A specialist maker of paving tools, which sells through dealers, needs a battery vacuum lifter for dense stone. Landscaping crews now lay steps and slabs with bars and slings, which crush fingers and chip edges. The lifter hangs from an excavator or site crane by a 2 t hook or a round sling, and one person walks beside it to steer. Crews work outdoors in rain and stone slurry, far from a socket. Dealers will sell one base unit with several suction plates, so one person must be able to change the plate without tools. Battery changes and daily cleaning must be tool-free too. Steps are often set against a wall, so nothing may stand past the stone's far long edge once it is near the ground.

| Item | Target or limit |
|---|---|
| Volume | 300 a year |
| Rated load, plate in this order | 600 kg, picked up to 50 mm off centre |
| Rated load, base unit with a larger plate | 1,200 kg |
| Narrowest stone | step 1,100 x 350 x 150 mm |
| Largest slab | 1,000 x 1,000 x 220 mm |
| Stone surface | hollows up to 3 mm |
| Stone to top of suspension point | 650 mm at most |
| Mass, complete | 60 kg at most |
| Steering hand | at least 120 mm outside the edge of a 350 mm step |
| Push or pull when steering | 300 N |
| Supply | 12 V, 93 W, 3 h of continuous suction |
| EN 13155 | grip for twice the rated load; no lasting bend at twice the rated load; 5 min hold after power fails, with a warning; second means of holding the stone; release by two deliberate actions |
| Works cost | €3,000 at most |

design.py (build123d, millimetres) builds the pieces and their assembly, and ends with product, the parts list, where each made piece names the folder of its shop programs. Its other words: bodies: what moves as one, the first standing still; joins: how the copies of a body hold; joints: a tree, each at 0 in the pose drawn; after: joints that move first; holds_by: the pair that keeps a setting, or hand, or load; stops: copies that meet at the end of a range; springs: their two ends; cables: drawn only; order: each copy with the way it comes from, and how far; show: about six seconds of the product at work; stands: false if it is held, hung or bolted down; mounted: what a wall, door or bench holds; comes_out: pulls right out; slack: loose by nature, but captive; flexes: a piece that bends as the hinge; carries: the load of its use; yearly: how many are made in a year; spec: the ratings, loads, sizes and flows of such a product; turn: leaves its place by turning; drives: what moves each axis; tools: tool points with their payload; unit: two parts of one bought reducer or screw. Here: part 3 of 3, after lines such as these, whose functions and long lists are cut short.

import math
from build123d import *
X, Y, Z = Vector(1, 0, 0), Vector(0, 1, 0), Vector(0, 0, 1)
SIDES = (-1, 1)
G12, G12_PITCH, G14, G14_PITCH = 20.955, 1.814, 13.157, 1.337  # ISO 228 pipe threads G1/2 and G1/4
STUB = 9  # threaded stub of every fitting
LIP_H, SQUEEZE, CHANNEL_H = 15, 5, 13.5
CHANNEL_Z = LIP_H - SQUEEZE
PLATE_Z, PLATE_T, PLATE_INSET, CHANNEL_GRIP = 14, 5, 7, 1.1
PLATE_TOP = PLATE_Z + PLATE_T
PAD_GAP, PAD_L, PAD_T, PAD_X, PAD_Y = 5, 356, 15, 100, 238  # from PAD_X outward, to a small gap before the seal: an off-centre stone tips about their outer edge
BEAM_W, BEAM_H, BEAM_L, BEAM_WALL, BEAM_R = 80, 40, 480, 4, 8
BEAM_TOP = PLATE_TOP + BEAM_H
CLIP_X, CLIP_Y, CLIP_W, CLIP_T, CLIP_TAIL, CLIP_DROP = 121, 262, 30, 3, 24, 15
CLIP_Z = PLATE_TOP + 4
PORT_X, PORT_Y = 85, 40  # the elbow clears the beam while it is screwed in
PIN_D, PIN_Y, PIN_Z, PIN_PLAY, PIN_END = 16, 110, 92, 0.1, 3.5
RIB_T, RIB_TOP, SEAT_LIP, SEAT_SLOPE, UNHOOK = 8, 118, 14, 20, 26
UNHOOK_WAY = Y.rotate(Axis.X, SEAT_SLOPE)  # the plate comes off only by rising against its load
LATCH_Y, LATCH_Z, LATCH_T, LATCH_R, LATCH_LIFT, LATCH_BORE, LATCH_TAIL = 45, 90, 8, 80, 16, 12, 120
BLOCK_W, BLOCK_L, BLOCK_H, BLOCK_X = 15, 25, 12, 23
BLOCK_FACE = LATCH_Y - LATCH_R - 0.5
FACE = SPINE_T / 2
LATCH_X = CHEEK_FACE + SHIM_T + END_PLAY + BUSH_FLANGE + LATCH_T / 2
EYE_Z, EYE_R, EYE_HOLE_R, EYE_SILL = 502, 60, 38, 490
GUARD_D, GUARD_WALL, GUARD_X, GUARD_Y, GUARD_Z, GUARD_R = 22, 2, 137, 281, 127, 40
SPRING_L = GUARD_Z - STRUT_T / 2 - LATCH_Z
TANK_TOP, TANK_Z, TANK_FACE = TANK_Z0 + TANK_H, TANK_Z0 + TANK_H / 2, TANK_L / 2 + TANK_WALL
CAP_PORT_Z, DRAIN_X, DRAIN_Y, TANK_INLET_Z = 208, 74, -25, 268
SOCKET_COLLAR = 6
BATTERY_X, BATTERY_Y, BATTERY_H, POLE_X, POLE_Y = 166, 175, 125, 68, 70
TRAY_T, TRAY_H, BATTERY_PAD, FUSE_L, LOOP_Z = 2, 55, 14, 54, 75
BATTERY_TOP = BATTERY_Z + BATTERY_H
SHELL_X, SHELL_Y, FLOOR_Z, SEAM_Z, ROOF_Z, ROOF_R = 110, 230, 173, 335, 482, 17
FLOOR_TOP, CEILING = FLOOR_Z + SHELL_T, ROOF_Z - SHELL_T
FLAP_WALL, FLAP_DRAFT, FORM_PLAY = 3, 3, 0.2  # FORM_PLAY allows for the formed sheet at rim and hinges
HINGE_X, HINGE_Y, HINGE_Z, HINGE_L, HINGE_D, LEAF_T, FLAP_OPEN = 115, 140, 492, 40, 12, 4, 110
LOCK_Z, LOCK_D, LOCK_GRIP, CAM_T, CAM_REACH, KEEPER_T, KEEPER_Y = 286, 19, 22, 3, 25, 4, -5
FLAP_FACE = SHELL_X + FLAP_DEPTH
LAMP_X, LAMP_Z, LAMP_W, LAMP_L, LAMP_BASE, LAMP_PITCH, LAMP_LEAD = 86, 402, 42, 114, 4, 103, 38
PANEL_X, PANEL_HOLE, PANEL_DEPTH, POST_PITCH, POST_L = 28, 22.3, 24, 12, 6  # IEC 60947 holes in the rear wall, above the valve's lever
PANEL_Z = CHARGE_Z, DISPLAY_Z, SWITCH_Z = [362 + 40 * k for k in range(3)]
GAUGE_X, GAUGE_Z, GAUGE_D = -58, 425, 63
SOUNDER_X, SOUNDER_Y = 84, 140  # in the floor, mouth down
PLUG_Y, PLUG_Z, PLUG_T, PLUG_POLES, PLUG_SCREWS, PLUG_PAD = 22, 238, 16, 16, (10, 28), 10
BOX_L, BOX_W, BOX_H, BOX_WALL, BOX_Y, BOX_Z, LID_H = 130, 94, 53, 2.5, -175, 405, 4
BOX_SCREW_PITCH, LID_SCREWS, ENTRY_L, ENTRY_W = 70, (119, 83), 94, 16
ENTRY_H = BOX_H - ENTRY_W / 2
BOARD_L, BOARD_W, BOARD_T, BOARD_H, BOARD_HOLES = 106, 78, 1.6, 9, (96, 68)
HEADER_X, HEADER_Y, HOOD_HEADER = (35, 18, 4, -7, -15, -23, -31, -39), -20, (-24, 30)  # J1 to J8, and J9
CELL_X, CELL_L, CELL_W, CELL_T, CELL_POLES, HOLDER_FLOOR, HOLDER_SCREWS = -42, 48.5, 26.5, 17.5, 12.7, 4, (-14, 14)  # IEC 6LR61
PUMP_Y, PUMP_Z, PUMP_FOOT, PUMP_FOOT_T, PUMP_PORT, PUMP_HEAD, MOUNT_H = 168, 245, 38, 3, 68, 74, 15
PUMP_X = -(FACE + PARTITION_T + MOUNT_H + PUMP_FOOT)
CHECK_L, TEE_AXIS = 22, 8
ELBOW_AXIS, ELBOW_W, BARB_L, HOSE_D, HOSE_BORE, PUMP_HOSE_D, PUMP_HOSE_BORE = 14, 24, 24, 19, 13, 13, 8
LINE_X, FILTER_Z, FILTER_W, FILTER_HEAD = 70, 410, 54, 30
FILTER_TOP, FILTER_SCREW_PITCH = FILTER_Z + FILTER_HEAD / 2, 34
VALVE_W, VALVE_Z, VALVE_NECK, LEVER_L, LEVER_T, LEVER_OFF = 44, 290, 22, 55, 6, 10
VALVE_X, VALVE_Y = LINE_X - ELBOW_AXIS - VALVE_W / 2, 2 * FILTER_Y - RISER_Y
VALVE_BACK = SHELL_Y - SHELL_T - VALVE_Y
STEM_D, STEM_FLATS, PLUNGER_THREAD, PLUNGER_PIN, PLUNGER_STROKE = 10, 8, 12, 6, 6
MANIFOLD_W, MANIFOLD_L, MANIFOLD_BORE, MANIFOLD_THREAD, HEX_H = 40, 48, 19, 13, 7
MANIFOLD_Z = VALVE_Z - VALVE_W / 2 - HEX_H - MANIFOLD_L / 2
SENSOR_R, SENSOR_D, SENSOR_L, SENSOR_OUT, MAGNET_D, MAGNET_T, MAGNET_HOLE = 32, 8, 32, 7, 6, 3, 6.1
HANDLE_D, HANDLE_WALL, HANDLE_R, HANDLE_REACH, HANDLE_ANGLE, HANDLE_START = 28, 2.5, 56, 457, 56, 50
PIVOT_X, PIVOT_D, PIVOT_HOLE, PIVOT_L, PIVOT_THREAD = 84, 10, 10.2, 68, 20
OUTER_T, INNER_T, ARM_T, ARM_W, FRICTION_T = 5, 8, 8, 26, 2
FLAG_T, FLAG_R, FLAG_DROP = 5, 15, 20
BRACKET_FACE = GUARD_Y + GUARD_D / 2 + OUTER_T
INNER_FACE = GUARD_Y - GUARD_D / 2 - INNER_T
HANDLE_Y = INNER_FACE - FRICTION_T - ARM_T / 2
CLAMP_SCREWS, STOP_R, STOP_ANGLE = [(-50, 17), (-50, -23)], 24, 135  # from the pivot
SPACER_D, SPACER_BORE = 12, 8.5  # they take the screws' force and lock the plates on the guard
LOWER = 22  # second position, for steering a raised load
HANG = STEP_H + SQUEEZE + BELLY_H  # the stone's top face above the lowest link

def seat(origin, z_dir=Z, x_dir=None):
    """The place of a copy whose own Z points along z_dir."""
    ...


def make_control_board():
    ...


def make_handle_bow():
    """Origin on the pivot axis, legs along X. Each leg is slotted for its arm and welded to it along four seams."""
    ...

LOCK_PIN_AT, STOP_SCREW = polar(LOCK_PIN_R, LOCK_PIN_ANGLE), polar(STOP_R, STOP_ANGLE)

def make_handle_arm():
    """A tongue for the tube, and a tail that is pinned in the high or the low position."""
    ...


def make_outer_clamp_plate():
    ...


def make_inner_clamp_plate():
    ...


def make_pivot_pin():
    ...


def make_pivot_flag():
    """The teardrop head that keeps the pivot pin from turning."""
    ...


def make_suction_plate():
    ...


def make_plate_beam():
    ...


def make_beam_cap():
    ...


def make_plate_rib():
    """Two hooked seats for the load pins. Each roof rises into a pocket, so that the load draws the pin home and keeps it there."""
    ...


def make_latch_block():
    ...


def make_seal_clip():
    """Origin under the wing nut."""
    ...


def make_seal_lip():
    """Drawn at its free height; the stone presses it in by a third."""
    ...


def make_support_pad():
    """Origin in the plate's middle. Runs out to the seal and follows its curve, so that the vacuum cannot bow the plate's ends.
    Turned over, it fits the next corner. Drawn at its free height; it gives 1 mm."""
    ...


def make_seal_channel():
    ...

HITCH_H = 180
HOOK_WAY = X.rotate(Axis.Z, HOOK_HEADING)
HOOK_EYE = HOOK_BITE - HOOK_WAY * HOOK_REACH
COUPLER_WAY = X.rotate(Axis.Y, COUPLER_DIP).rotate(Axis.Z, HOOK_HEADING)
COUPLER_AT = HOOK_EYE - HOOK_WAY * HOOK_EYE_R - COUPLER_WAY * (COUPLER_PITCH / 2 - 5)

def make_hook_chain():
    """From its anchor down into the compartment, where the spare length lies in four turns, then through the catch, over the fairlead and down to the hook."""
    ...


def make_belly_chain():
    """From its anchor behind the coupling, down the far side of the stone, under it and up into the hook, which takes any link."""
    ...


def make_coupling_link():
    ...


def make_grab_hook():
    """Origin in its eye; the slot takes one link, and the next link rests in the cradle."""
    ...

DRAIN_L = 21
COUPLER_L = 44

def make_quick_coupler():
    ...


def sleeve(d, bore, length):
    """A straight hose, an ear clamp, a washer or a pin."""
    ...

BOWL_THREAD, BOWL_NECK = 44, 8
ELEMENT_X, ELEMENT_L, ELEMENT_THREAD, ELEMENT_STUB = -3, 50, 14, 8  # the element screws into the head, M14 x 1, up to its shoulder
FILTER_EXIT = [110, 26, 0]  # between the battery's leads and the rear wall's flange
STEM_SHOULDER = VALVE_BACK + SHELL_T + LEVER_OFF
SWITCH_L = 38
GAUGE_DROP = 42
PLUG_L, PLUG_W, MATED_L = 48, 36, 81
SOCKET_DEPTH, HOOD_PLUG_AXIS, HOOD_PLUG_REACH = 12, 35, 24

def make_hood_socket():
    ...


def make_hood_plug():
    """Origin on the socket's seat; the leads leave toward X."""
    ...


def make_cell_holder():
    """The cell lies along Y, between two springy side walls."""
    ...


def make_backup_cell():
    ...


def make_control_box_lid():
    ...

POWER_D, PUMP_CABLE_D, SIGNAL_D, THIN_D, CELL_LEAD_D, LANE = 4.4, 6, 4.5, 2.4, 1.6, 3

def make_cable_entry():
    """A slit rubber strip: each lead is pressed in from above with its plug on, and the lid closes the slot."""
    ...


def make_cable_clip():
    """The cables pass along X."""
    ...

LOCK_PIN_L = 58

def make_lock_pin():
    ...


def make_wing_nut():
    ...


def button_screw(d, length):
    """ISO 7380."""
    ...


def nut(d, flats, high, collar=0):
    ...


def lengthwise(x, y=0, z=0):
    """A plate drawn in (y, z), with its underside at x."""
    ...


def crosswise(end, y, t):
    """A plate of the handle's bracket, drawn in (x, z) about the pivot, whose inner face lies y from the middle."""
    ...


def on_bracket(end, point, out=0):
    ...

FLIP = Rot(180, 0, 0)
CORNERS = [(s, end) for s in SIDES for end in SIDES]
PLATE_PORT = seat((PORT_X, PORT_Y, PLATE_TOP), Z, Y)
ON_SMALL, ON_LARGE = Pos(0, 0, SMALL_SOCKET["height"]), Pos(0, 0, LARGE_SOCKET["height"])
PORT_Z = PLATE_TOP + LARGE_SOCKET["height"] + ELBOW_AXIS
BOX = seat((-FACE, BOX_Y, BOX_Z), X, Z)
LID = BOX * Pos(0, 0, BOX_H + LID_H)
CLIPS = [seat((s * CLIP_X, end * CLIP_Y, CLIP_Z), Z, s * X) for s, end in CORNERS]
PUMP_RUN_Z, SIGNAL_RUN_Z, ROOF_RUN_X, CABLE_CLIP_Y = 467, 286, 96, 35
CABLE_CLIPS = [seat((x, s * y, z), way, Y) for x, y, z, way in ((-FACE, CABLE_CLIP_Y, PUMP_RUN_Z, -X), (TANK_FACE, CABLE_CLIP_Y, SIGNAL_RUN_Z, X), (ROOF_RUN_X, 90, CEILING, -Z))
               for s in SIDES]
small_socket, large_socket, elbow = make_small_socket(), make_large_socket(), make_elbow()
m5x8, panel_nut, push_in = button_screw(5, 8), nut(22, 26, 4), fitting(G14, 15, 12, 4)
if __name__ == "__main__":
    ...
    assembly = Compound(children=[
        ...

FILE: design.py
        *[BOX * Pos(s * BOX_SCREW_PITCH / 2, 0, BOX_WALL) * m5x8 for s in SIDES],  # Box screw
        BOX * Pos(0, -BOX_W / 2, ENTRY_H) * make_cable_entry(),  # Cable grommet-1
        BOX * Pos(0, 0, BOARD_H) * make_control_board(),  # Control board-1
        *[BOX * hole * Pos(0, 0, BOARD_H + BOARD_T) * button_screw(3, 6) for hole in GridLocations(*BOARD_HOLES, 2, 2)],  # Board screw
        BOX * Pos(0, 0, BOX_H) * make_control_box_lid(),  # Control box lid-1
        *[BOX * hole * Pos(0, 0, BOX_H + LID_H) * button_screw(3, 12) for hole in GridLocations(*LID_SCREWS, 2, 2)],  # Lid screw
        LID * make_hood_socket(),  # Hood socket-1
        LID * Pos(0, 0, -LID_H) * FLIP * panel_nut,  # Panel nut-6
        LID * make_hood_plug(),  # Hood plug-1
        LID * Pos(CELL_X, 0, 0) * make_cell_holder(),  # Cell holder-1
        LID * Pos(CELL_X, 0, HOLDER_FLOOR) * make_backup_cell(),  # Backup cell-1
        *[LID * Pos(CELL_X, y, HOLDER_FLOOR / 2) * button_screw(3, 12) for y in HOLDER_SCREWS],  # Holder screw
        *[LID * Pos(CELL_X, y, -LID_H) * FLIP * nut(3, 5.5, 2.4, 1.6) for y in HOLDER_SCREWS],  # Holder nut
        *[place * make_cable_clip() for place in CABLE_CLIPS],  # Cable clip

        Pos(PIVOT_X, 0, GUARD_Z) * Rot(0, -HANDLE_ANGLE, 0) * make_handle_bow(),  # Handle bow-1
        *[crosswise(end, HANDLE_Y - ARM_T / 2, ARM_T) * make_handle_arm() for end in SIDES],  # Handle arm
        *[crosswise(end, BRACKET_FACE - OUTER_T, OUTER_T) * make_outer_clamp_plate() for end in SIDES],  # Outer clamp plate
        *[crosswise(end, INNER_FACE, INNER_T) * make_inner_clamp_plate() for end in SIDES],  # Inner clamp plate
        *[on_bracket(end, point, -OUTER_T) * FLIP * sleeve(SPACER_D, SPACER_BORE, GUARD_D) for end in SIDES for point in (CLAMP_SCREWS[0], STOP_SCREW)],  # Upper spacer
        *[on_bracket(end, CLAMP_SCREWS[1], -OUTER_T) * FLIP * sleeve(SPACER_D, SPACER_BORE, GUARD_D) for end in SIDES],  # Lower spacer
        *[on_bracket(end, point) * button_screw(8, 35) for end in SIDES for point in CLAMP_SCREWS],  # Clamp screw
        *[on_bracket(end, STOP_SCREW) * button_screw(8, 45) for end in SIDES],  # Stop screw
        *[on_bracket(end, (0, 0), FLAG_T) * FLIP * make_pivot_pin() for end in SIDES],  # Pivot pin
        *[crosswise(end, BRACKET_FACE, FLAG_T) * make_pivot_flag() for end in SIDES],  # Pivot flag
        *[on_bracket(end, (0, -FLAG_DROP), FLAG_T) * button_screw(4, 10) for end in SIDES],  # Flag screw
        *[seat((PIVOT_X, end * y, GUARD_Z), -end * Y) * sleeve(20, 10.5, FRICTION_T) for y in (INNER_FACE, HANDLE_Y - ARM_T / 2) for end in SIDES],  # Friction washer
        *[seat((PIVOT_X, end * (HANDLE_Y - ARM_T / 2 - FRICTION_T), GUARD_Z), -end * Y) * nut(10, 16, 8.4, 3) for end in SIDES],  # Pivot nut
        *[on_bracket(end, LOCK_PIN_AT) * make_lock_pin() for end in SIDES],  # Lock pin

        Pos(0, 0, PLATE_Z) * make_suction_plate(),  # Suction plate-1
        Pos(0, 0, BEAM_TOP - BEAM_H / 2) * make_plate_beam(),  # Plate beam-1
        *[seat((0, end * BEAM_L / 2, BEAM_TOP - BEAM_H / 2), end * Y) * make_beam_cap() for end in SIDES],  # Beam cap
        lengthwise(-RIB_T / 2) * make_plate_rib(),  # Plate rib-1
        Pos(BLOCK_X, BLOCK_FACE - BLOCK_L / 2, BEAM_TOP + BLOCK_H / 2) * make_latch_block(),  # Latch block-1
        Pos(0, 0, CHANNEL_Z) * make_seal_channel(),  # Seal channel-1
        Pos(0, 0, -SQUEEZE) * make_seal_lip(),  # Seal lip-1
        *[seat((0, 0, PLATE_Z - PAD_T / 2), s * end * Z, s * X) * make_support_pad() for s, end in CORNERS],  # Support pad
        *[place * Pos(0, 0, PLATE_TOP - CLIP_Z) * sleeve(8, 0, 20) for place in CLIPS],  # Weld stud
        *[place * Pos(0, 0, PLATE_TOP - CLIP_Z) * nut(8, 13, 4) for place in CLIPS],  # Spacer nut
        *[place * make_seal_clip() for place in CLIPS],  # Seal clip
        *[place * Pos(0, 0, CLIP_T) * Rot(0, 0, 70) * make_wing_nut() for place in CLIPS],  # Wing nut
        PLATE_PORT * ON_LARGE * elbow,  # Coupling elbow-1
        seat((PORT_X, PORT_Y + ELBOW_W / 2, PORT_Z), Y) * make_quick_coupler(),  # Quick coupler-1

        make_hook_chain(),  # Hook chain-1
        make_belly_chain(),  # Belly chain-1
        seat(COUPLER_AT, HOOK_WAY.cross(Z), COUPLER_WAY) * make_coupling_link(),  # Coupling link-1
        seat(HOOK_EYE, Z, HOOK_WAY) * make_grab_hook(),  # Grab hook-1
    ])
    assembly.position = (0, 0, HANG)


# ---------------------------------------------------------------- product

def at(x, y, z):
    return [x, y, z + HANG]


def some(name, *numbers):
    return [f"{name}-{n}" for n in numbers]


def every(name, count):
    return some(name, *range(1, count + 1))


def put(copies, way=None, travel=40, **more):
    step = {"put": [copies] if isinstance(copies, str) else copies, **more}
    return step if way is None else {**step, "from": list(way), "travel": travel}


def locked(screw, washer, numbers, way, travel=40):
    """Screws, each on the lock washer of its own number."""
    return [put(some(name, *numbers), way, travel) for name in (washer, screw)]


def group(name, *steps):
    return {"group": name, "steps": list(steps)}


def members(steps):
    return [c for step in steps for c in (members(step["steps"]) if "group" in step else step["put"]) if not c.startswith("@")]


def bought(name, finish, material, grams, *threads, **more):
    return {"bought": name, "finish": finish, "material": material, "grams": grams, **({"threads": list(threads)} if threads else {}), **more}


def thread(male, d, pitch, start, end):
    start, end = [(0, 0, p) if isinstance(p, (int, float)) else p for p in (start, end)]
    return {"male": male, "d": d, "pitch": pitch, "from": list(start), "to": list(end)}


def port(d, mouth, inward, depth=STUB + 3):
    return thread(False, d, {G12: G12_PITCH, G14: G14_PITCH, 3: 0.5, 4: 0.7, 5: 0.8}[d], mouth, Vector(mouth) + inward * depth)


def cable(d, finish, *corners, ends_on="unit"):
    """Straight runs between corners, each corner rounded to more than three diameters."""
    points = [Vector(c) for c in corners]
    ways = [(b - a).normalized() for a, b in zip(points, points[1:])]
    stations = [(points[0], ways[0])]
    for corner, before, after in zip(points[1:], ways, ways[1:]):
        back = 3.4 * d * math.tan(math.radians(before.get_angle(after)) / 2)
        stations += [(corner - before * back, before), (corner + after * back, after)]
    return {"d": d, "finish": finish, "through": [["unit", at(*p), list(way)] for p, way in stations] + [[ends_on, at(*points[-1]), list(ways[-1])]]}


def to_header(k, lane=0, pin=0):
    """The last corners of a cable: through the box's grommet and down into header k."""
    x, y, z = ENTRY_H - FACE + lane, BOX_Y - HEADER_Y + pin, BOX_Z + HEADER_X[k]
    return (x, DUCT_Y - lane, z), (x, y, z), (BOARD_H + BOARD_T - FACE + 7, y, z)


def riser(k, x, z, lane=0, pin=0):
    """From height z up beside the battery, and across to header k."""
    return (x, DUCT_Y - lane, z), (x, DUCT_Y - lane, BOX_Z + HEADER_X[k]), *to_header(k, lane, pin)


def along_cap(k, x, lane, start=105):
    """Through the clips on the reservoir's cap, over the chain arm and up to header k."""
    z = SIGNAL_RUN_Z + lane
    return (RUN_X, start, z), (RUN_X, -CABLE_CLIP_Y - 10, z), (x, -74, z), *riser(k, x, z)


def along_roof(lane):
    """From the hood's plug up into the clips under the roof."""
    x = LID_X + HOOD_PLUG_AXIS + lane
    return (x, BOX_Y, BOX_Z + HOOD_PLUG_REACH), (x, BOX_Y, BOX_Z + HOOD_PLUG_REACH + 6), (ROOF_RUN_X + lane, BOX_Y, ROOF_RUN_Z)


def post(side, z, dz):
    return PANEL_X + side * POST_PITCH / 2, PANEL_BACK - POST_L / 2, z + dz


DUCT_Y, LID_X, PANEL_BACK = -101, BOX_H + LID_H - FACE, SHELL_Y - PANEL_DEPTH
PLUG_X, LEAD_Z = TANK_FACE + PLUG_PAD + PLUG_T / 2, BATTERY_TOP + 3.5
PLUS_Z, MINUS_Z = PLUG_Z - PLUG_POLES / 2, PLUG_Z + PLUG_POLES / 2
HEADER_Z = [BOX_Z + x for x in HEADER_X]
RUN_X, ROOF_RUN_Z = TANK_FACE + 5.5, CEILING - 5.5
WARNING_X, CUT_IN_X = VALVE_X + MANIFOLD_W / 2 + SWITCH_L - 7, TANK_FACE + SOCKET_COLLAR + SWITCH_L - 7
RED, BLACK, GREY = "red plastic", "black plastic", "grey plastic"
ZINC, S355, S235, GALVANISED = "zinc steel", "structural steel S355", "mild steel S235", "galvanised steel DX51D"
STUB_12, STUB_14 = thread(True, G12, G12_PITCH, 0, -STUB), thread(True, G14, G14_PITCH, 0, -STUB)
BARREL = thread(True, 22, 1, 0, -14)
SLING = "2 t polyester round sling"  # 1,600 kg when choked: enough for the larger plates too
PUMP = "diaphragm vacuum pump 35 l/min with DC motor 12 V 46 W"
VALVE_UNIT = "3/2-way L-port plug valve G1/2, panel mount"
PLUNGER = "spring-loaded index plunger M12, pin 6"
HINGE = "constant-torque hinge 40 x 42, 1.8 Nm, with stop"
LOCK = "quarter-turn wing lock, grip 22"
LAMP = "LED warning lamp 114 x 42, 12 V 4 W"
GAUGE_UNIT = "panel vacuum gauge 63, -1 to 0 bar"
COUPLING = "quick coupling with locking sleeve, elbow plug G1/2 and coupler with 13 mm hose tail and crimp ferrule"
CHAIN = "grade 80 round steel chain 7 x 22, zinc plated, with a coupling link at its anchor"

MADE = {
    S355: ["Spine", "Cheek", "Guard half", "Guard saddle", "Chain arm", "Chain catch", "Fairlead", "Chain lug", "Latch", "Suction plate", "Plate beam",
           "Handle arm", "Outer clamp plate", "Inner clamp plate", "Pivot pin"],
    S235: ["Foot", "Guard strut", "Reservoir tube", "Reservoir cap", "Small socket", "Large socket", "Flap keeper", "Socket pad", "Battery tray", "Valve lever",
           "Handle bow", "Pivot flag", "Beam cap", "Latch block", "Seal clip", "Front partition", "Rear partition", "Splice strap", "Hinge plate"],
    GALVANISED: ["Front wall", "Rear wall", "Hood", "Chain box", "Filter bracket"],
    "structural steel S690QL": ["Plate rib"],  # a load 50 mm off centre would bend hooks of S355 at double load
    "alloy steel 42CrMo4": ["Load pin"], "stainless steel 304": ["Latch spring"],
    "aluminium 6061-T6": ["Manifold"], "ASA": ["Flap"], "foam": ["Seal lip", "Battery pad"], "rubber EPDM": ["Support pad"], "FR4": ["Control board"],
}
FINISH = {"Flap": "#0a62c9 plastic", "Seal lip": "#d0743c rubber", "Support pad": "black rubber", "Battery pad": "black rubber", "Manifold": "aluminium", "Control board": "green plastic",
          "Friction washer": "white plastic", "Latch spring": "stainless steel"}

STANDARD = {  # screws without a lock nut or lock washer, and the shoulder screw, are set with threadlocker; pipe threads with thread sealant
    "Pin clip": "DIN6799 12", "Latch dowel": "ISO2338 8x20", "Partition screw": "ISO7380 M6x12", "Shell screw": "ISO7380 M5x8", "Strap screw": "ISO7380 M4x6",
    "Chain box screw": "ISO7380 M5x10", "Chain box nut": "ISO7040 M5", "Roof leaf screw": "ISO7380 M4x8", "Clinch nut": "CLINCH M4",
    "Flap leaf screw": "ISO7380 M4x12", "Cam washer": "ISO7089 M4", "Cam screw": "ISO7380 M4x10",
    "Pump screw": "ISO7380 M5x8", "Filter screw": "ISO7380 M5x8", "Lever screw": "ISO7380 M5x10", "Terminal screw": "ISO7380 M5x8", "Socket screw": "ISO7380 M4x25",
    "Lamp screw": "ISO7380 M3x10", "Lamp nut": "ISO10511 M3", "Box screw": "ISO7380 M5x8", "Board screw": "ISO7380 M3x6", "Lid screw": "ISO7380 M3x12",
    "Clamp screw": "ISO7380 M8x35", "Stop screw": "ISO7380 M8x45", "Flag screw": "ISO7380 M4x10", "Friction washer": "NYLON M10", "Pivot nut": "ISO7040 M10",
    "Spacer nut": "ISO4035 M8", "Wing nut": "DIN315 M8", "Spring seat screw": "ISO7380 M6x6",
    "Lever magnet": "MAGNET 6x3", "Sensor nut": "ISO4035 M8x1", "Holder screw": "ISO7380 M3x12", "Holder nut": "ISO10511 M3",
}
UNITS = {
    "Sling": bought(SLING, "#3c8f50 fabric", "fabric", 190),
    "Sling hitch": bought(SLING, "#3c8f50 fabric", "fabric", 140),
    "Step": bought("granite step 1100 x 350 x 150", "#b4babd stone", "granite", 155000, prop=True),
    "Latch washer": bought("pin washer DIN 1440 10 x 20 x 2.5", "stainless steel", "stainless steel 304", 4.5),
    "Latch bush": bought("dry-running polymer flanged bush 10 x 12 x 9", "dark grey plastic", "acetal (POM)", 0.7),
    "Shoulder screw": bought("shoulder screw ISO 7379 10 x 12, M8, A2", "stainless steel", "stainless steel 304", 21, thread(True, 8, 1.25, 0, -13)),
    "Small lock washer": bought("ribbed conical lock washer for M4, 4.3 x 7 x 0.5, zinc flake", ZINC, "spring steel", 0.1),
    "Large lock washer": bought("ribbed conical lock washer for M5, 5.3 x 9 x 0.6, zinc flake", ZINC, "spring steel", 0.2),
    "Roof leaf": bought(HINGE, "black paint", "zinc", 38),
    "Flap leaf": bought(HINGE, "black paint", "zinc", 20),
    "Lock body": bought(LOCK, BLACK, "PA6-GF30", 8, thread(True, LOCK_D, 1, 0, -18)),
    "Lock wing": bought(LOCK, BLACK, "zinc", 25, port(4, (0, 0, 0.3 - LOCK_GRIP - CAM_T), Z, 10.5)),
    "Lock gasket": bought("flat gasket 19 x 26 x 2", "black rubber", "rubber EPDM", 0.6),
    "Lock nut": bought("thin nut M19 x 1", ZINC, "steel", 7, thread(False, LOCK_D, 1, 0, 4)),
    "Lock cam": bought("tongue 25 for a quarter-turn lock", ZINC, "steel", 12),
    "Pump": bought(PUMP, "aluminium", "aluminium A380", 1850, *[port(G14, (PUMP_PORT, s * PUMP_HEAD / 2, 0), -s * Y) for s in SIDES]),
    "Pump crank": bought(PUMP, "steel", "steel", 140),
    "Rubber mount": bought("rubber mount 16 x 15, M5 stud and M5 socket", "black rubber", "rubber NR", 8, thread(True, 5, 0.8, 0, -6), port(5, (0, 0, MOUNT_H), -Z, 6)),
    "Pump barb": bought("hose barb G1/4 x 8", "brass", "brass", 18, STUB_14),
    "Pump silencer": bought("sintered silencer G1/4", "bronze", "brass", 12, STUB_14),
    "Vent silencer": bought("sintered silencer G1/2", "bronze", "brass", 30, STUB_12),
    "Non-return valve": bought("non-return valve G1/4, NBR seat", "brass", "brass", 45, STUB_14, port(G14, (0, 0, CHECK_L), -Z)),
    "Tee": bought("swivel hose tee G1/4 x 8 x 8", "brass", "brass", 38, STUB_14),
    "Pump hose": bought("vacuum hose 8 x 13", "black rubber", "rubber NBR", 14, flexible=True),
    "Reservoir hose": bought("vacuum hose 13 x 19, 116 long", "black rubber", "rubber NBR", 22, flexible=True),
    "Valve hose": bought("vacuum hose 13 x 19, 94 long", "black rubber", "rubber NBR", 18, flexible=True),
    "Small hose clamp": bought("ear clamp 13", "stainless steel", "stainless steel 304", 2),
    "Large hose clamp": bought("ear clamp 19", "stainless steel", "stainless steel 304", 3),
    "Vacuum switch": bought("adjustable vacuum switch G1/4, 42 V 4 A", BLACK, "brass", 70, STUB_14),
    "Drain cock": bought("push-and-turn drain cock G1/4", "nickel", "brass", 42, STUB_14, thread(False, 8, 1.25, 0, DRAIN_L)),  # sold with its knob, and drawn shut with the knob pushed in
    "Drain knob": bought("fluted knob 26 with M8 sealing spindle, which it turns only while pushed in", BLACK, "PA6-GF30", 25, thread(True, 8, 1.25, 0, -DRAIN_L)),
    "Elbow": bought("swivel hose elbow G1/2 x 13", GREY, "PA6-GF30", 20, STUB_12),
    "Coupling elbow": bought(COUPLING, "nickel", "brass", 100, STUB_12),
    "Quick coupler": bought(COUPLING, "nickel", "brass", 120),
    "Filter head": bought("vacuum filter head G1/2", BLACK, "PA6-GF30", 90, *[port(G12, s * X * FILTER_W / 2, -s * X) for s in SIDES],
                          *[port(5, (0, s * FILTER_SCREW_PITCH / 2, FILTER_HEAD / 2), -Z, 9) for s in SIDES], thread(False, BOWL_THREAD, 2, -FILTER_HEAD / 2 - BOWL_NECK, -FILTER_HEAD / 2),
                          thread(False, ELEMENT_THREAD, 1, (ELEMENT_X, 0, -FILTER_HEAD / 2), (ELEMENT_X, 0, ELEMENT_STUB + 1 - FILTER_HEAD / 2))),
    "Filter element": bought("washable filter element 20 x 50 with M14 x 1 spigot", "stainless steel", "PP", 10, thread(True, ELEMENT_THREAD, 1, 0, ELEMENT_STUB)),
    "Filter bowl": bought("clear filter bowl M44 x 2", "clear", "PC", 45, thread(True, BOWL_THREAD, 2, -BOWL_NECK, 0)),
    "Valve body": bought(VALVE_UNIT, "aluminium", "aluminium 6061-T6", 190, *[port(G12, way * VALVE_W / 2, -way, STUB + 1) for way in (X, Y, -X)],
                         thread(True, VALVE_NECK, 1, VALVE_BACK, STEM_SHOULDER - 1)),
    "Valve plug": bought(VALVE_UNIT, "brass", "brass", 70, port(5, (0, 0, STEM_SHOULDER + LEVER_T - 0.5), -Z, 11)),
    "Panel nut": bought("panel nut M22 x 1", "nickel", "brass", 6, thread(False, 22, 1, 0, 4)),
    "Lever washer": bought("large washer ISO 7093 5.3 x 15", ZINC, "steel", 1.5),
    "Plunger body": bought(PLUNGER, "stainless steel", "stainless steel 303", 14, thread(True, PLUNGER_THREAD, 1.5, 0, -14)),
    "Plunger knob": bought(PLUNGER, RED, "stainless steel 303", 14),
    "Plunger nut": bought("thin nut ISO 8675 M12 x 1.5", ZINC, "steel", 8, thread(False, PLUNGER_THREAD, 1.5, 0, 6)),
    "Nipple": bought("double nipple G1/2", "brass", "brass", 50, STUB_12, thread(True, G12, G12_PITCH, HEX_H, HEX_H + STUB)),
    "Hose barb": bought("hose barb G1/2 x 13 with crimp ferrule", "brass", "brass", 50, STUB_12),
    "Push-in fitting": bought("push-in fitting G1/4 x 6", "nickel", "brass", 16, STUB_14),
    "Grommet": bought("grommet 22 x 30", "black rubber", "rubber EPDM", 5),
    "Chain sign": bought("adhesive sign 60 x 30, pull chain tight", "white plastic", "PC", 1),
    "Gauge": bought(GAUGE_UNIT, "stainless steel", "stainless steel 304", 110, port(G14, (0, 0, -GAUGE_DROP), Z), thread(True, GAUGE_D, 1.5, 0, -24)),
    "Gauge dial": bought(GAUGE_UNIT, "white paint", "aluminium", 5),
    "Gauge window": bought(GAUGE_UNIT, "clear", "PC", 6),
    "Gauge ring": bought("panel ring M63 x 1.5", BLACK, "PA6", 9, thread(False, GAUGE_D, 1.5, 0, 8)),
    "Battery": bought("LiFePO4 battery 12.8 V 30 Ah, 166 x 175 x 125, cut-out 60 A for 3 s", "dark grey plastic", "ABS", 4000, *[port(5, (POLE_X, s * POLE_Y, BATTERY_H), -Z, 10) for s in SIDES]),
    "Battery strap": bought("webbing strap 25 with cam buckle", "black fabric", "fabric", 50, flexible=True),
    "Battery loop": bought("webbing carrying band 25 with hand loop", "black fabric", "fabric", 30, flexible=True),
    "Ring terminal": bought("ring terminal M5, 4 mm2", "tin", "copper", 3),
    "Battery socket": bought("keyed two-pole connector 50 A, fixed half", RED, "PC", 30),
    "Battery plug": bought("keyed two-pole connector 50 A, free half", RED, "PC", 30),
    "Battery fuse": bought("pole-mounted holder with M5 lug and blade fuse 30 A 32 V", BLACK, "copper", 25),
    "Sounder": bought("panel buzzer 22 mm, 12 V 0.3 W, 95 dB, IP65", BLACK, "PA6", 18, BARREL),  # sounds from 4 V
    "Valve sensor": bought("reed sensor M8 x 1 x 32, normally open, 30 V 0.5 A, IP67", "nickel", "brass", 12, thread(True, SENSOR_D, 1, 0, SENSOR_L)),
    "Hood socket": bought("keyed seven-pole connector 15 A, IP67, panel socket", BLACK, "PA6", 18, thread(True, 22, 1, 0, -SOCKET_DEPTH)),
    "Hood plug": bought("keyed seven-pole connector 15 A, IP67, angled plug", BLACK, "PA6", 30),
    "Cell holder": bought("clip holder for a 6LR61 block, with snap contacts and two leads", BLACK, "PP", 9),
    "Backup cell": bought("alkaline battery 6LR61, 9 V 0.55 Ah", "dark grey paint", "steel", 46),
    "Main switch": bought("latching main switch 22 mm, flat button, 5 A 24 V", RED, "PA6", 30, BARREL),
    "Charging socket": bought("charging socket with cap, 12 V 10 A", BLACK, "PA6", 20, BARREL),
    "Charge display": bought("LED charge display for LiFePO4, 12.8 V 0.2 W", BLACK, "PA6", 20, BARREL),
    "Lamp bezel": bought(LAMP, "black paint", "aluminium A380", 35),
    "Lamp reflector": bought(LAMP, "chrome", "PC", 15),
    "Lamp lens": bought(LAMP, "clear", "PC", 10),
    "Control box": bought("enclosure 130 x 94 x 57, base with brass inserts and grommet slot", "light grey plastic", "PC", 110,
                          *[port(3, hole.position + Z * top, -Z, depth) for pitches, top, depth in ((LID_SCREWS, BOX_H, 11), (BOARD_HOLES, BOARD_H, 7)) for hole in GridLocations(*pitches, 2, 2)]),
    "Control box lid": bought("enclosure lid 130 x 94 with gasket, supplied drilled", "clear", "PC", 55),
    "Cable grommet": bought("slit multiple cable grommet 94 x 16", "black rubber", "rubber EPDM", 10),
    "Cable clip": bought("self-adhesive cable clip 19 x 19", BLACK, "PA6", 1.5),
    "Upper spacer": bought("spacer sleeve 12 x 8.5 x 22", ZINC, "steel", 10),
    "Lower spacer": bought("spacer sleeve 12 x 8.5 x 22", ZINC, "steel", 10),
    "Lock pin": bought("hardened ball lock pin 8 x 50", "stainless steel", "stainless steel 420", 35),  # its two balls behind the arm are left out
    "Seal channel": bought("rubber edge channel 25 x 13.5, cut, notched for the clips and bonded to a ring", "#3a3c40 rubber", "rubber EPDM", 760),
    "Weld stud": bought("weld stud M8 x 20", ZINC, S235, 8, thread(True, 8, 1.25, 0, 20)),
    "Hook chain": bought(CHAIN + ", 1.7 m", ZINC, "steel", 1890),
    "Belly chain": bought(CHAIN + ", 1.1 m", ZINC, "steel", 1220),
    "Coupling link": bought("chain coupling link 7, grade 8", "#d8281c paint", "steel", 70),
    "Grab hook": bought("eye grab hook 7, grade 8", "#e8301c paint", "steel", 200),
}

ENDS = list(zip((1, 2), SIDES))
WELD_FRAME = group(
    "frame",
    put("Spine-1"), *[put(f"Cheek-{n}", s * X) for n, s in ENDS],  # welded before the reservoir overhangs their seams
    group("reservoir", put("Reservoir tube-1"), put("Small socket-3", -Z), put("Large socket-1", Y),
          *[put(f"{name}-{n}", s * X) for name in ("Reservoir cap", "Small socket", "Flap keeper") for n, s in ENDS], put("Socket pad-1", X), put("Battery tray-1", Z)),
    put("@reservoir", path=[[0, 0, 1], [200, 0, 0]]),
    put("Chain lug-1", -X), put("Chain lug-2", X), put("Chain arm-1", X), put("Chain catch-1", Z), put("Fairlead-1", (Z - Y).normalized()),
    put(every("Foot", 2), -Z), put(every("Guard saddle", 2), Z),
    *[put(f"Guard half-{n}", s * Y, 300) for n, s in ENDS], put(every("Guard strut", 2), -Z, 80))
FIT_COUPLING = [put(every("Load pin", 2), X), put(every("Pin clip", 4), -Z), put("Latch dowel-1", X), put("Spring seat screw-1", -Z)]
FIT_INSIDE = [
    put("Drain cock-1", -Z), put("Drain knob-1", -Z), put("Non-return valve-1", -X), put("Tee-1", -X), put("Vacuum switch-1", X), put("Elbow-1", Y),
    put(["Front partition-1", "Rear partition-1"], -X, 150), put(every("Partition screw", 6), -X), put(every("Rubber mount", 8), -X),
    *[step for n, end in ENDS for step in (
        group(f"pump hose {n}", put(f"Pump hose-{n}"), put(f"Small hose clamp-{2 * n - 1}", -end * Y, 20), put(f"Small hose clamp-{2 * n}", end * Y, 20)),
        put(f"@pump hose {n}", end * Y),
        group(f"pump {n}", put([f"Pump-{n}", f"Pump crank-{n}"]), put(f"Pump barb-{n}", -end * Y), put(f"Pump silencer-{n}", end * Y)),
        put(f"@pump {n}", end * Y, 150))],
    put(every("Pump screw", 8), -X),
    put("Control box-1", X, 150), put(every("Box screw", 2), X, 70), put("Control board-1", X, 70), put(every("Board screw", 4), X, 70), put("Cable grommet-1", X, 20),
    put("Battery socket-1", X), put(every("Socket screw", 2), X), put(some("Cable clip", 1, 2), -X), put(some("Cable clip", 3, 4), X)]
CLOSE_BOX = [  # once the rear wall is on, all nine leads are plugged onto the board
    group("lid", put("Control box lid-1"), put("Hood socket-1", X), put("Panel nut-6", -X), put("Cell holder-1", X), put(every("Holder screw", 2), X), put(every("Holder nut", 2), -X)),
    put("@lid", X, 100), put(every("Lid screw", 4), X)]
FIT_BATTERY = [
    put("Hood plug-1", X, 60), put("Backup cell-1", X, 70),
    group("battery", put("Battery-1"), put("Battery loop-1", in_place="tied"), put(["Ring terminal-1", "Battery fuse-1"], Z), put(every("Terminal screw", 2), Z)),
    put("@battery", X, 260), put("Battery strap-1", in_place="tied"), put("Battery plug-1", Y, 20)]
FIT_SHELL = [
    group("front wall", put("Front wall-1"), put("Chain sign-1", -Y), put("Chain box-1", Z, 170), put(every("Chain box screw", 2), -Z), put(every("Chain box nut", 2), Z)),
    put("@front wall", -Y, 320),
    group("rear wall", put("Rear wall-1"), put("Grommet-1", -Z), put("Sounder-1", -Z), put("Panel nut-2", Z),
          put("Valve sensor-1", Y), put("Sensor nut-1", Y), put("Sensor nut-2", -Y),
          group("valve", put(["Valve body-1", "Valve plug-1"]), put("Elbow-4", X), put("Vent silencer-1", -X), put("Nipple-1", -Z), put("Manifold-1", -Z),
                put("Hose barb-1", -Z), put("Vacuum switch-2", X), put("Push-in fitting-1", -Y)),
          put("@valve", -Y, 260), put("Panel nut-1", Y),
          group("lever", put("Valve lever-1"), put("Lever magnet-1", -Y), put(["Plunger body-1", "Plunger knob-1"], Y), put("Plunger nut-1", -Y)),
          put("@lever", Y), put("Lever washer-1", Y), put("Lever screw-1", Y)),
    put("@rear wall", Y, 320), *locked("Shell screw", "Large lock washer", (1, 2, 3, 4), -Z, 15), *CLOSE_BOX,
    *[step for n, name in ((1, "Reservoir hose"), (2, "Valve hose")) for step in (
        group(name, put(f"{name}-1"), put(f"Large hose clamp-{2 * n - 1}", -Z, 20), put(f"Large hose clamp-{2 * n}", Z, 25)), put(f"@{name}", Z, 220))],
    group("filter", put("Filter head-1"), put("Elbow-2", -Y), put("Elbow-3", Y), put("Filter bracket-1", Z, 60), put(some("Filter screw", 3, 4), Z)),
    put("@filter", Z, 180), put(some("Large lock washer", 9, 10), X), put(some("Filter screw", 1, 2), X),
    put(every("Splice strap", 4), Z, 70), put("Splice strap-5", path=[[0, 60, 0], [0, 0, 16], [-10, 0, 0]]), put("Splice strap-6", path=[[0, 60, 0], [0, 0, 20], [40, 0, 0]]),
    *locked("Strap screw", "Small lock washer", (1, 2, 5, 11), -X, 12), *locked("Strap screw", "Small lock washer", (3, 4, 6, 12), X),
    put("Battery pad-1", X, 150),
    group("hood", put("Hood-1"), put(every("Clinch nut", 8), -Z), put(some("Cable clip", 5, 6), -Z),
          put(["Gauge-1", "Gauge dial-1", "Gauge window-1"], Y, 60), put("Gauge ring-1", -Y, 60), put("Push-in fitting-2", -Y),
          *[step for n, name in enumerate(("Charging socket", "Charge display", "Main switch"), 3) for step in (put(f"{name}-1", Y), put(f"Panel nut-{n}", -Y))],
          *[step for n, end in ENDS for step in (put([f"Lamp {name}-{n}" for name in ("bezel", "reflector", "lens")], end * Y),
                                                 put(some("Lamp screw", 2 * n - 1, 2 * n), end * Y), put(some("Lamp nut", 2 * n - 1, 2 * n), -end * Y))],
          *[put([f"Roof leaf-{n}", f"Flap leaf-{n}"], Z) for n in (1, 2, 3, 4)], put(every("Roof leaf screw", 8), Z)),
    put("@hood", Z, 260), *locked("Shell screw", "Large lock washer", (5, 6, 7, 8), Z),
    *locked("Strap screw", "Small lock washer", (7, 8), -X), *locked("Strap screw", "Small lock washer", (9, 10), X)]
FIT_FILTER = [  # through the right flap's opening, the way they come out for washing
    put("Filter element-1", path=[[0, 0, -ELEMENT_STUB - BOWL_NECK - 2], FILTER_EXIT]), put("Filter bowl-1", path=[[0, 0, -ELEMENT_L - 2], FILTER_EXIT])]


def hang_flap(n, s):
    up = Z.rotate(Axis.Y, s * FLAP_DRAFT)
    return [group(f"flap {n}", put(f"Flap-{n}"), put(some("Hinge plate", 2 * n - 1, 2 * n), -up), put(f"Lock gasket-{n}", s * X), put([f"Lock body-{n}", f"Lock wing-{n}"], s * X),
                  *[put(f"{name}-{n}", -s * X) for name in ("Lock nut", "Lock cam", "Cam washer", "Cam screw")]),
            put(f"@flap {n}", path=[[0, 6.5, 0], [s * 60, 0, -5]]), put(some("Flap leaf screw", *range(4 * n - 3, 4 * n + 1)), up)]


FIT_HANDLE = [
    *[step for n, end in ENDS for step in (put(f"Inner clamp plate-{n}", -end * Y, 12), put([*some("Upper spacer", 2 * n - 1, 2 * n), f"Lower spacer-{n}"], end * Y),
                                           put(f"Outer clamp plate-{n}", end * Y), put(some("Clamp screw", 2 * n - 1, 2 * n), end * Y, 60))],
    group("handle", put("Handle bow-1"), put(every("Handle arm", 2), -X.rotate(Axis.Y, -HANDLE_ANGLE))),
    put("@handle", Z, 100), put(every("Friction washer", 2), Z, 30),
    *[step for n, end in ENDS for step in (
        group(f"pivot {n}", put(f"Pivot pin-{n}"), put(f"Pivot flag-{n}", end * Y)), put(f"@pivot {n}", end * Y, 80), put(f"Flag screw-{n}", end * Y),
        put(f"Friction washer-{n + 2}", -end * Y, 20), put(f"Pivot nut-{n}", -end * Y, 20), put(f"Stop screw-{n}", end * Y, 60), put(f"Lock pin-{n}", end * Y, 70))]]
BUILD_PLATE = group(
    "plate",
    put("Suction plate-1"),
    group("beam", put("Plate beam-1"), *[put(f"Beam cap-{n}", end * Y) for n, end in ENDS], put("Plate rib-1", Z), put("Latch block-1", Z)),
    put("Large socket-2", Z), put("@beam", Z), put(every("Weld stud", 4), Z), put("Seal channel-1", -Z), put("Seal lip-1", -Z), put(every("Support pad", 4), -Z),
    put(every("Spacer nut", 4), Z), put(every("Seal clip", 4), Z), put(every("Wing nut", 4), Z), put("Coupling elbow-1", Z))
ORDER = [
    *WELD_FRAME["steps"], *FIT_COUPLING, *FIT_INSIDE, *FIT_SHELL, *FIT_BATTERY, *FIT_FILTER, *hang_flap(1, -1), *hang_flap(2, 1), *FIT_HANDLE,
    BUILD_PLATE, put("@plate", path=[list(UNHOOK_WAY * UNHOOK), [0, 0, -90]]), put("Latch washer-1", X),
    group("latch", put("Latch-1"), put("Latch bush-1", -X)), put("@latch", X, 20), put("Shoulder screw-1", X), put("Latch spring-1", X, 20), put("Quick coupler-1", Y),
    put(["Sling hitch-1", "Sling-1"], in_place="tied"), put("Step-1", -Z),
    put("Hook chain-1", in_place="threaded"), put("Grab hook-1", X), put("Coupling link-1", in_place="opened"), put("Belly chain-1", in_place="threaded")]

MOVING = {
    "hitch": ["Sling hitch-1"],
    "plate": [*members([BUILD_PLATE]), "Quick coupler-1"],
    "stone": ["Step-1"],
    "latch": ["Latch-1", "Latch bush-1"],
    "handle": ["Handle bow-1", *every("Handle arm", 2)],
    "valve lever": ["Valve plug-1", "Valve lever-1", "Lever washer-1", "Lever screw-1", "Plunger body-1", "Plunger nut-1", "Lever magnet-1"],
    "valve knob": ["Plunger knob-1"],
    **{f"{name} lock pin": [f"Lock pin-{n}"] for n, name in ((1, "front"), (2, "rear"))},
    **{f"{name} pump crank": [f"Pump crank-{n}"] for n, name in ((1, "front"), (2, "rear"))},
    **{f"{name} flap": [f"Flap-{n}", f"Lock body-{n}", f"Lock gasket-{n}", f"Lock nut-{n}", *some("Flap leaf", 2 * n - 1, 2 * n), *some("Hinge plate", 2 * n - 1, 2 * n),
                        *some("Flap leaf screw", *range(4 * n - 3, 4 * n + 1))] for n, name in ((1, "left"), (2, "right"))},
    **{f"{name} lock": [f"{piece}-{n}" for piece in ("Lock wing", "Lock cam", "Cam washer", "Cam screw")] for n, name in ((1, "left"), (2, "right"))},
}
WELDS = {  # MAG fillets, gas tight on the reservoir and the plate's port, left open at the ends of laps for the zinc bath; the studs are drawn-arc welded
    # The rib leaves no room for a seam between the cheeks: each has one single-bevel seam along its upper edge, filled and covered by a 6 mm fillet.
    "Spine-1": ["Reservoir tube-1", *every("Cheek", 2), *every("Chain lug", 2), *every("Foot", 2), *every("Guard saddle", 2), *every("Guard half", 2)],
    "Reservoir tube-1": [*every("Reservoir cap", 2), "Small socket-3", "Large socket-1", "Battery tray-1"],
    "Chain arm-1": ["Reservoir cap-2", "Chain catch-1", "Fairlead-1"],
    **{f"Guard saddle-{n}": [f"Guard half-{n}"] for n in (1, 2)},
    "Guard half-1": ["Guard half-2"],
    "Socket pad-1": ["Reservoir cap-2"],
    **{f"Reservoir cap-{n}": [f"Small socket-{n}", f"Flap keeper-{n}"] for n in (1, 2)},
    **{f"Guard strut-{n}": [f"Cheek-{n}", *every("Guard half", 2)] for n in (1, 2)},
    **{f"Pivot pin-{n}": [f"Pivot flag-{n}"] for n in (1, 2)},
    "Handle bow-1": every("Handle arm", 2),
    "Suction plate-1": ["Plate beam-1", "Large socket-2", *every("Weld stud", 4)],
    "Plate beam-1": [*every("Beam cap", 2), "Plate rib-1", "Latch block-1"],
}
HOSES = {"Pump hose-1": ("Tee-1", "Pump barb-1"), "Pump hose-2": ("Tee-1", "Pump barb-2"), "Reservoir hose-1": ("Elbow-1", "Elbow-2"), "Valve hose-1": ("Elbow-4", "Elbow-3")}
HOSE_CLAMPS = [*every("Small hose clamp", 4), *every("Large hose clamp", 4)]
PINS_OUT = {"front lock pin": LOCK_PIN_L, "rear lock pin": LOCK_PIN_L}

product = {
    "name": "Battery vacuum stone lifter SM-1200 with 950 x 340 suction plate",
    "yearly": 300,
    "pieces": {
        **{name: {"folder": name.lower().replace(" ", "_"), "material": material, "finish": FINISH.get(name, ZINC)} for material, names in MADE.items() for name in names},
        **{name: {"bought": size, "finish": FINISH.get(name, ZINC)} for name, size in STANDARD.items()},
        **UNITS,
    },
    "bodies": {"sling": ["Sling-1"], "unit": [c for c in members(ORDER) if c != "Sling-1" and not any(c in body for body in MOVING.values())], **MOVING},
    "joins": [
        *[[a, b, "weld"] for a, others in WELDS.items() for b in others],
        *[[hose, barb, "press"] for hose, barbs in HOSES.items() for barb in barbs],
        *[[clamp, list(HOSES)[k // 2], "crimp"] for k, clamp in enumerate(HOSE_CLAMPS)],
        *[[clinch, "Hood-1", "press"] for clinch in every("Clinch nut", 8)],
        *[[f"Hinge plate-{n}", f"Flap-{(n + 1) // 2}", "glue"] for n in (1, 2, 3, 4)],
        *[[pad, "Suction plate-1", "glue"] for pad in every("Support pad", 4)],
        *[[clip, ("Spine-1", "Reservoir cap-2", "Hood-1")[k // 2], "glue"] for k, clip in enumerate(every("Cable clip", 6))],
        *[[f"Lamp {name}-{n}", f"Lamp bezel-{n}", "glue"] for name in ("reflector", "lens") for n in (1, 2)],
        ["Latch dowel-1", "Cheek-2", "press"], ["Latch bush-1", "Latch-1", "press"], ["Lever magnet-1", "Valve lever-1", "glue"],
        ["Battery plug-1", "Battery socket-1", "press"],  # pushed in by hand, on sprung contacts
        ["Hood plug-1", "Hood socket-1", "press"], ["Backup cell-1", "Cell holder-1", "clamp"],  # the plug's locking ring is drawn in one with it
        ["Grommet-1", "Rear wall-1", "snap"], ["Chain sign-1", "Front wall-1", "glue"],
        ["Seal channel-1", "Suction plate-1", "snap"], ["Seal lip-1", "Seal channel-1", "glue"],  # the channel is stretched over the rim and held by the four clips
        ["Battery strap-1", "Battery tray-1", "tie"], ["Battery loop-1", "Battery-1", "tie"], ["Battery pad-1", "Spine-1", "glue"],
        ["Hook chain-1", "Chain lug-2", "linked"], ["Belly chain-1", "Chain lug-1", "linked"], ["Coupling link-1", "Hook chain-1", "linked"], ["Coupling link-1", "Grab hook-1", "linked"],
    ],
    "joints": [
        {"name": "turn", "type": "hinge", "on": "sling", "moves": "hitch", "at": at(0, 0, EYE_Z + EYE_HOLE_R + HITCH_H), "axis": [0, 0, 1], "range": [-180, 180], "flexes": "Sling-1"},
        {"name": "swing", "type": "ball", "on": "hitch", "moves": "unit", "at": at(0, 0, EYE_Z + EYE_HOLE_R), "axis": [0, 0, 1], "slack": True,
         "range": {"tilt": [-25, 25], "lean": [-25, 25], "turn": [-30, 30]}},
        {"name": "latch", "type": "hinge", "on": "unit", "moves": "latch", "at": at(LATCH_X, LATCH_Y, LATCH_Z), "axis": [-1, 0, 0], "range": [0, LATCH_LIFT]},
        # Let go on the way, the plate slides home by its weight. With its hose uncoupled, it drops off the pins at the end of this slide
        {"name": "plate change", "type": "slide", "on": "unit", "moves": "plate", "at": at(0, 0, PIN_Z), "axis": list(UNHOOK_WAY), "range": [0, UNHOOK], "after": {"latch": LATCH_LIFT},
         "holds_by": "hand"},
        # The stone is held by the vacuum inside the lip, 16 kN at -641 mbar, and comes right off when that is vented
        {"name": "seal", "type": "slide", "on": "plate", "moves": "stone", "at": at(0, 0, 0), "axis": [0, 0, -1], "range": [0, SQUEEZE], "comes_out": True,
         "holds_by": ["Seal lip-1", "Step-1"]},
        # The lock pins hold the handle at work; the washers only carry its weight while the pins are out.
        {"name": "handle", "type": "hinge", "on": "unit", "moves": "handle", "at": at(PIVOT_X, 0, GUARD_Z), "axis": [0, 1, 0], "range": [0, LOWER], "after": PINS_OUT,
         "holds_by": ["Friction washer-1", "Handle arm-1"]},
        {"name": "valve", "type": "hinge", "on": "unit", "moves": "valve lever", "at": at(VALVE_X, VALVE_Y, VALVE_Z), "axis": [0, 1, 0], "range": [0, 90],
         "after": {"valve knob": PLUNGER_STROKE}, "holds_by": ["Plunger knob-1", "Rear wall-1"]},
        {"name": "valve knob", "type": "slide", "on": "valve lever", "moves": "valve knob", "at": at(VALVE_X, SHELL_Y + LEVER_OFF, VALVE_Z - LEVER_L), "axis": [0, 1, 0], "range": [0, PLUNGER_STROKE]},
        *[joint for name, end in (("front", -1), ("rear", 1)) for joint in (
            {"name": f"{name} pump", "type": "hinge", "on": "unit", "moves": f"{name} pump crank", "at": at(PUMP_X, end * PUMP_Y, PUMP_Z), "axis": [0, 0, 1]},
            {"name": f"{name} lock pin", "type": "slide", "on": "unit", "moves": f"{name} lock pin", "at": at(PIVOT_X + LOCK_PIN_AT[0], end * BRACKET_FACE, GUARD_Z + LOCK_PIN_AT[1]),
             "axis": [0, end, 0], "range": [0, LOCK_PIN_L], "comes_out": True})],
        *[joint for name, s, n in (("left", -1, 1), ("right", 1, 3)) for joint in (
            {"name": f"{name} flap", "type": "hinge", "on": "unit", "moves": f"{name} flap", "at": at(s * HINGE_X, 0, HINGE_Z), "axis": [0, -s, 0], "range": [0, FLAP_OPEN],
             "after": {f"{name} lock": 90, **({**PINS_OUT, "handle": LOWER} if s > 0 else {})}, "holds_by": [f"Roof leaf-{n}", f"Flap leaf-{n}"]},
            {"name": f"{name} lock", "type": "hinge", "on": f"{name} flap", "moves": f"{name} lock", "at": at(s * FLAP_FACE, 0, LOCK_Z), "axis": [s, 0, 0], "range": [0, 90]})],
    ],
    "stops": [
        {"joint": "latch", "at": 0, "between": ["Latch-1", "Latch dowel-1"]}, {"joint": "latch", "at": LATCH_LIFT, "between": ["Latch-1", "Latch dowel-1"]},
        {"joint": "plate change", "at": 0, "between": ["Plate rib-1", "Load pin-1"]}, {"joint": "plate change", "at": UNHOOK, "between": ["Plate rib-1", "Load pin-1"]},
        {"joint": "handle", "at": 0, "between": ["Handle arm-1", "Stop screw-1"]}, {"joint": "handle", "at": LOWER, "between": ["Handle arm-1", "Stop screw-1"]},
        {"joint": "seal", "at": 0, "between": ["Step-1", "Support pad-1"]},
        {"joint": "left flap", "at": 0, "between": ["Flap-1", "Front wall-1"]}, {"joint": "right flap", "at": 0, "between": ["Flap-2", "Front wall-1"]},
    ],
    "springs": [{"copy": "Latch spring-1", "from": ["latch", at(LATCH_X, 0, LATCH_Z)], "to": ["unit", at(LATCH_X, 0, LATCH_Z + SPRING_L)]}],
    "drives": [{"joint": f"{name} pump", "by": [f"Pump-{n}", f"Pump crank-{n}"], "rated": 0.1, "peak": 0.4, "speed": 18000} for n, name in ((1, "front"), (2, "rear"))],
    "tools": [{"on": "Suction plate-1", "at": at(0, 0, 0), "payload_kg": 600}],  # this plate's rating; the base unit takes 1,200 kg with the 990 x 590 plate
    # BAT, 12 V: from the 30 Ah battery through its 30 A fuse, the 50 A plug and 4 mm2 wire to J3 (XT60, 30 A, 60 A peak). 8.6 A running, 32 A while both pumps start.
    # ON, 12 V 0.1 A: from BAT through F4 and the main switch, which is the stop. It feeds the 40 A relay K1, the charge display and both vacuum switches.
    # MOTOR, 12 V: from BAT through K1. Stopping cuts both pumps, while the manual valve and the non-return valve keep the load held.
    # Front pump: F1, Q1, J1. Rear pump: F2, Q2, J2. Each takes 3.9 A, 15.6 A at start, on its own 7.5 A fuse, a 100 A transistor, a 23 A plug and 2 x 1.5 mm2.
    # Pump switch on the reservoir (on at -750, off at -800 mbar): J7, to the gates of Q1 and Q2.
    # STANDBY, 0.1 mA, 25 mA in alarm: from BAT through F5, ahead of the stop, or else from the 9 V backup cell on J8. It feeds the flasher and the sounder, J6, on Q5.
    # The flasher runs unless one of two contacts holds it: the valve sensor, J4, closed at release; or the warning switch on the plate side, J5, closed beyond -700 mbar
    # and passing 10.5 V or more from ON. So weak vacuum, a broken lead, the stop, a blown supply fuse and a flat or unplugged battery all raise the alarm.
    # Lamps, 0.33 A each: from BAT through F6 and F7, switched by Q4. Switches, sensor, lamps and sounder on 2 x 0.34 mm2.
    # Charging socket: to BAT through F3, 7.5 A, on 2 x 0.75 mm2. All that is on the hood reaches J9 through the hood's plug.
    "cables": [
        # battery, fuse, plug and board
        cable(POWER_D, RED, (POLE_X, FUSE_L - POLE_Y, LEAD_Z), (POLE_X, 5, LEAD_Z), (122, 50, LEAD_Z), (122, 145, LEAD_Z), (PLUG_X, 145, PLUS_Z), (PLUG_X, PLUG_Y + MATED_L, PLUS_Z)),
        cable(POWER_D, BLACK, (POLE_X + 18, POLE_Y, LEAD_Z), (PLUG_X, POLE_Y, LEAD_Z), (PLUG_X, 135, LEAD_Z), (PLUG_X, 135, MINUS_Z), (PLUG_X, PLUG_Y + MATED_L, MINUS_Z)),
        cable(POWER_D, RED, (PLUG_X, PLUG_Y, PLUS_Z), (PLUG_X, -30, PLUS_Z), *riser(2, 134, PLUS_Z, LANE, -3.6)),
        cable(POWER_D, BLACK, (PLUG_X, PLUG_Y, MINUS_Z), (PLUG_X, -30, MINUS_Z), *riser(2, 134, MINUS_Z, -LANE, 3.6)),
        # front and rear pump
        cable(PUMP_CABLE_D, BLACK, (PUMP_X - 20, -PUMP_Y, PUMP_Z + 135), (PUMP_X - 20, -PUMP_Y, ROOF_RUN_Z), (-25, -121, ROOF_RUN_Z), (80, -121, ROOF_RUN_Z),
              (80, DUCT_Y + 4, HEADER_Z[0]), *to_header(0)),
        cable(PUMP_CABLE_D, BLACK, (PUMP_X - 20, PUMP_Y, PUMP_Z + 135), (PUMP_X - 20, PUMP_Y, PUMP_RUN_Z), (-FACE - 5.5, 60, PUMP_RUN_Z), (-FACE - 5.5, -50, PUMP_RUN_Z),
              (-36, -111, ROOF_RUN_Z), (88, -111, ROOF_RUN_Z), (88, DUCT_Y, HEADER_Z[1]), *to_header(1)),
        # valve sensor, warning switch, sounder, pump switch and backup cell; they keep the room under the filter's bowl free
        cable(SIGNAL_D, GREY, (VALVE_X, SHELL_Y + SENSOR_OUT - SENSOR_L, VALVE_Z + SENSOR_R), (VALVE_X, 190, VALVE_Z + SENSOR_R),
              *[(20, y, VALVE_Z + SENSOR_R) for y in (165, 107)], (RUN_X + 5, 107, SIGNAL_RUN_Z + 5), *along_cap(3, 120, 5, 60)),
        cable(SIGNAL_D, GREY, (WARNING_X, VALVE_Y - 16, MANIFOLD_Z), (WARNING_X, 160, MANIFOLD_Z), (RUN_X - 3, 126, SIGNAL_RUN_Z), *along_cap(4, 114, 0)),
        cable(SIGNAL_D, GREY, (SOUNDER_X, SOUNDER_Y, FLOOR_Z + PANEL_DEPTH), (SOUNDER_X, SOUNDER_Y, 215), *along_cap(5, 108, -5)),
        cable(SIGNAL_D, GREY, (CUT_IN_X, -16, CAP_PORT_Z), (CUT_IN_X, -40, CAP_PORT_Z), (108, DUCT_Y - 8, CAP_PORT_Z), (108, DUCT_Y - 8, HEADER_Z[6]), *to_header(6)),
        *[cable(CELL_LEAD_D, colour, *[(LID_X + 10, y, BOX_Z + CELL_X + s * CELL_POLES / 2) for y in (BOX_Y + CELL_L / 2 + 3, DUCT_Y - s * LANE)], *to_header(7, s * LANE, -s * 1.25))
          for s, colour in zip(SIDES, (BLACK, RED))],
        # the hood's socket to J9, a flat cable
        cable(THIN_D, GREY, (LID_X - SOCKET_DEPTH, BOX_Y, BOX_Z), (LID_X - SOCKET_DEPTH - 9, BOX_Y, BOX_Z), (LID_X - SOCKET_DEPTH - 9, BOX_Y - HOOD_HEADER[1], BOX_Z + HOOD_HEADER[0]),
              (BOARD_H + BOARD_T - FACE + 7, BOX_Y - HOOD_HEADER[1], BOX_Z + HOOD_HEADER[0])),
        # the hood's harness: main switch, charging socket, rear and front lamp, charge display
        cable(SIGNAL_D, GREY, *along_roof(-5), (ROOF_RUN_X - 5, 110, ROOF_RUN_Z), (PANEL_X, 175, SWITCH_Z), (PANEL_X, PANEL_BACK, SWITCH_Z)),
        cable(SIGNAL_D, GREY, *along_roof(0), (ROOF_RUN_X, 189, ROOF_RUN_Z), (10, 189, ROOF_RUN_Z), (PANEL_X, 189, CHARGE_Z), (PANEL_X, PANEL_BACK, CHARGE_Z)),
        cable(SIGNAL_D, GREY, *along_roof(5), (ROOF_RUN_X + 5, 205, ROOF_RUN_Z), (LAMP_X, 209, LAMP_Z - LAMP_LEAD), (LAMP_X, SHELL_Y - 3, LAMP_Z - LAMP_LEAD)),
        cable(SIGNAL_D, GREY, (LAMP_X, BOX_Y - 5, BOX_Z + HOOD_PLUG_REACH), (LAMP_X, BOX_Y - 5, 450), (LAMP_X, -211, 450), (LAMP_X, -211, LAMP_Z - LAMP_LEAD),
              (LAMP_X, 3 - SHELL_Y, LAMP_Z - LAMP_LEAD)),
        cable(THIN_D, RED, post(1, SWITCH_Z, -2), post(1, DISPLAY_Z, 2)),
        cable(THIN_D, BLACK, post(-1, CHARGE_Z, 2), post(-1, DISPLAY_Z, -2)),
        # gauge tube 6 x 4, pushed in once the hood is on, and the 13 x 19 suction hose to the plate
        cable(6, "blue plastic", (GAUGE_X, SHELL_Y - GAUGE_DROP - 12, GAUGE_Z), (GAUGE_X, 150, GAUGE_Z), (20, 150, 385), (VALVE_X, 130, 300), (VALVE_X, 130, MANIFOLD_Z),
              (VALVE_X, VALVE_Y - MANIFOLD_W / 2 - 12, MANIFOLD_Z)),
        cable(HOSE_D, "#8fa3ad plastic", (VALVE_X, VALVE_Y, MANIFOLD_Z - MANIFOLD_L / 2 - HEX_H), (VALVE_X, VALVE_Y, 150), (PORT_X, VALVE_Y + 12, PORT_Z), (PORT_X, PORT_Y + ELBOW_W / 2 + COUPLER_L, PORT_Z), ends_on="plate"),
    ],
    "order": ORDER,
    "show": [
        {"move": {"valve knob": PLUNGER_STROKE}, "seconds": 0.3},
        {"move": {"valve": 90, "seal": SQUEEZE}, "seconds": 0.5},
        {"move": {"latch": LATCH_LIFT}, "seconds": 0.3},
        {"light": True, "seconds": 0.3},
        {"move": {"latch": 0, "valve": 0, "seal": 0, "front pump": 1440, "rear pump": 1440}, "seconds": 0.7},
        {"move": {"valve knob": 0, "turn": 90, "swing.tilt": 4}, "seconds": 1.1},
        {"move": {"turn": -30, "swing.tilt": -4, "swing.lean": 4}, "seconds": 1.3},
        {"move": {"turn": 0, "swing.tilt": 0, "swing.lean": 0, **PINS_OUT}, "seconds": 0.6},
        {"move": {"handle": LOWER, "left lock": 90, "right lock": 90}, "seconds": 0.5},
        {"move": {**dict.fromkeys(PINS_OUT, 0), "left flap": FLAP_OPEN, "right flap": FLAP_OPEN, "front pump": 2880, "rear pump": 2880}, "seconds": 1.1},
    ],
    "carries": [{"on": ["Suction plate-1"], "newtons": 5900}],
    "stands": False,
    "mounted": ["Sling-1"],
    "spec": {
        "grams": 62000,
        "volts": 12, "watts": 93, "run_hours": 3,
        "flows": [{"of": "air", "in": at(PORT_X, PORT_Y, PLATE_Z / 2), "out": at(VALVE_X, VALVE_Y, MANIFOLD_Z), "bore": 10},
                  {"of": "air", "in": at(VALVE_X, VALVE_Y, MANIFOLD_Z), "out": at(0, 0, TANK_Z), "open": {"valve": 0}, "shut": {"valve": 90}, "bore": 6}],
        "loads": [*[{"on": pin, "newtons": 5900, "way": [0, 0, -1]} for pin in every("Load pin", 2)]],
    },
}
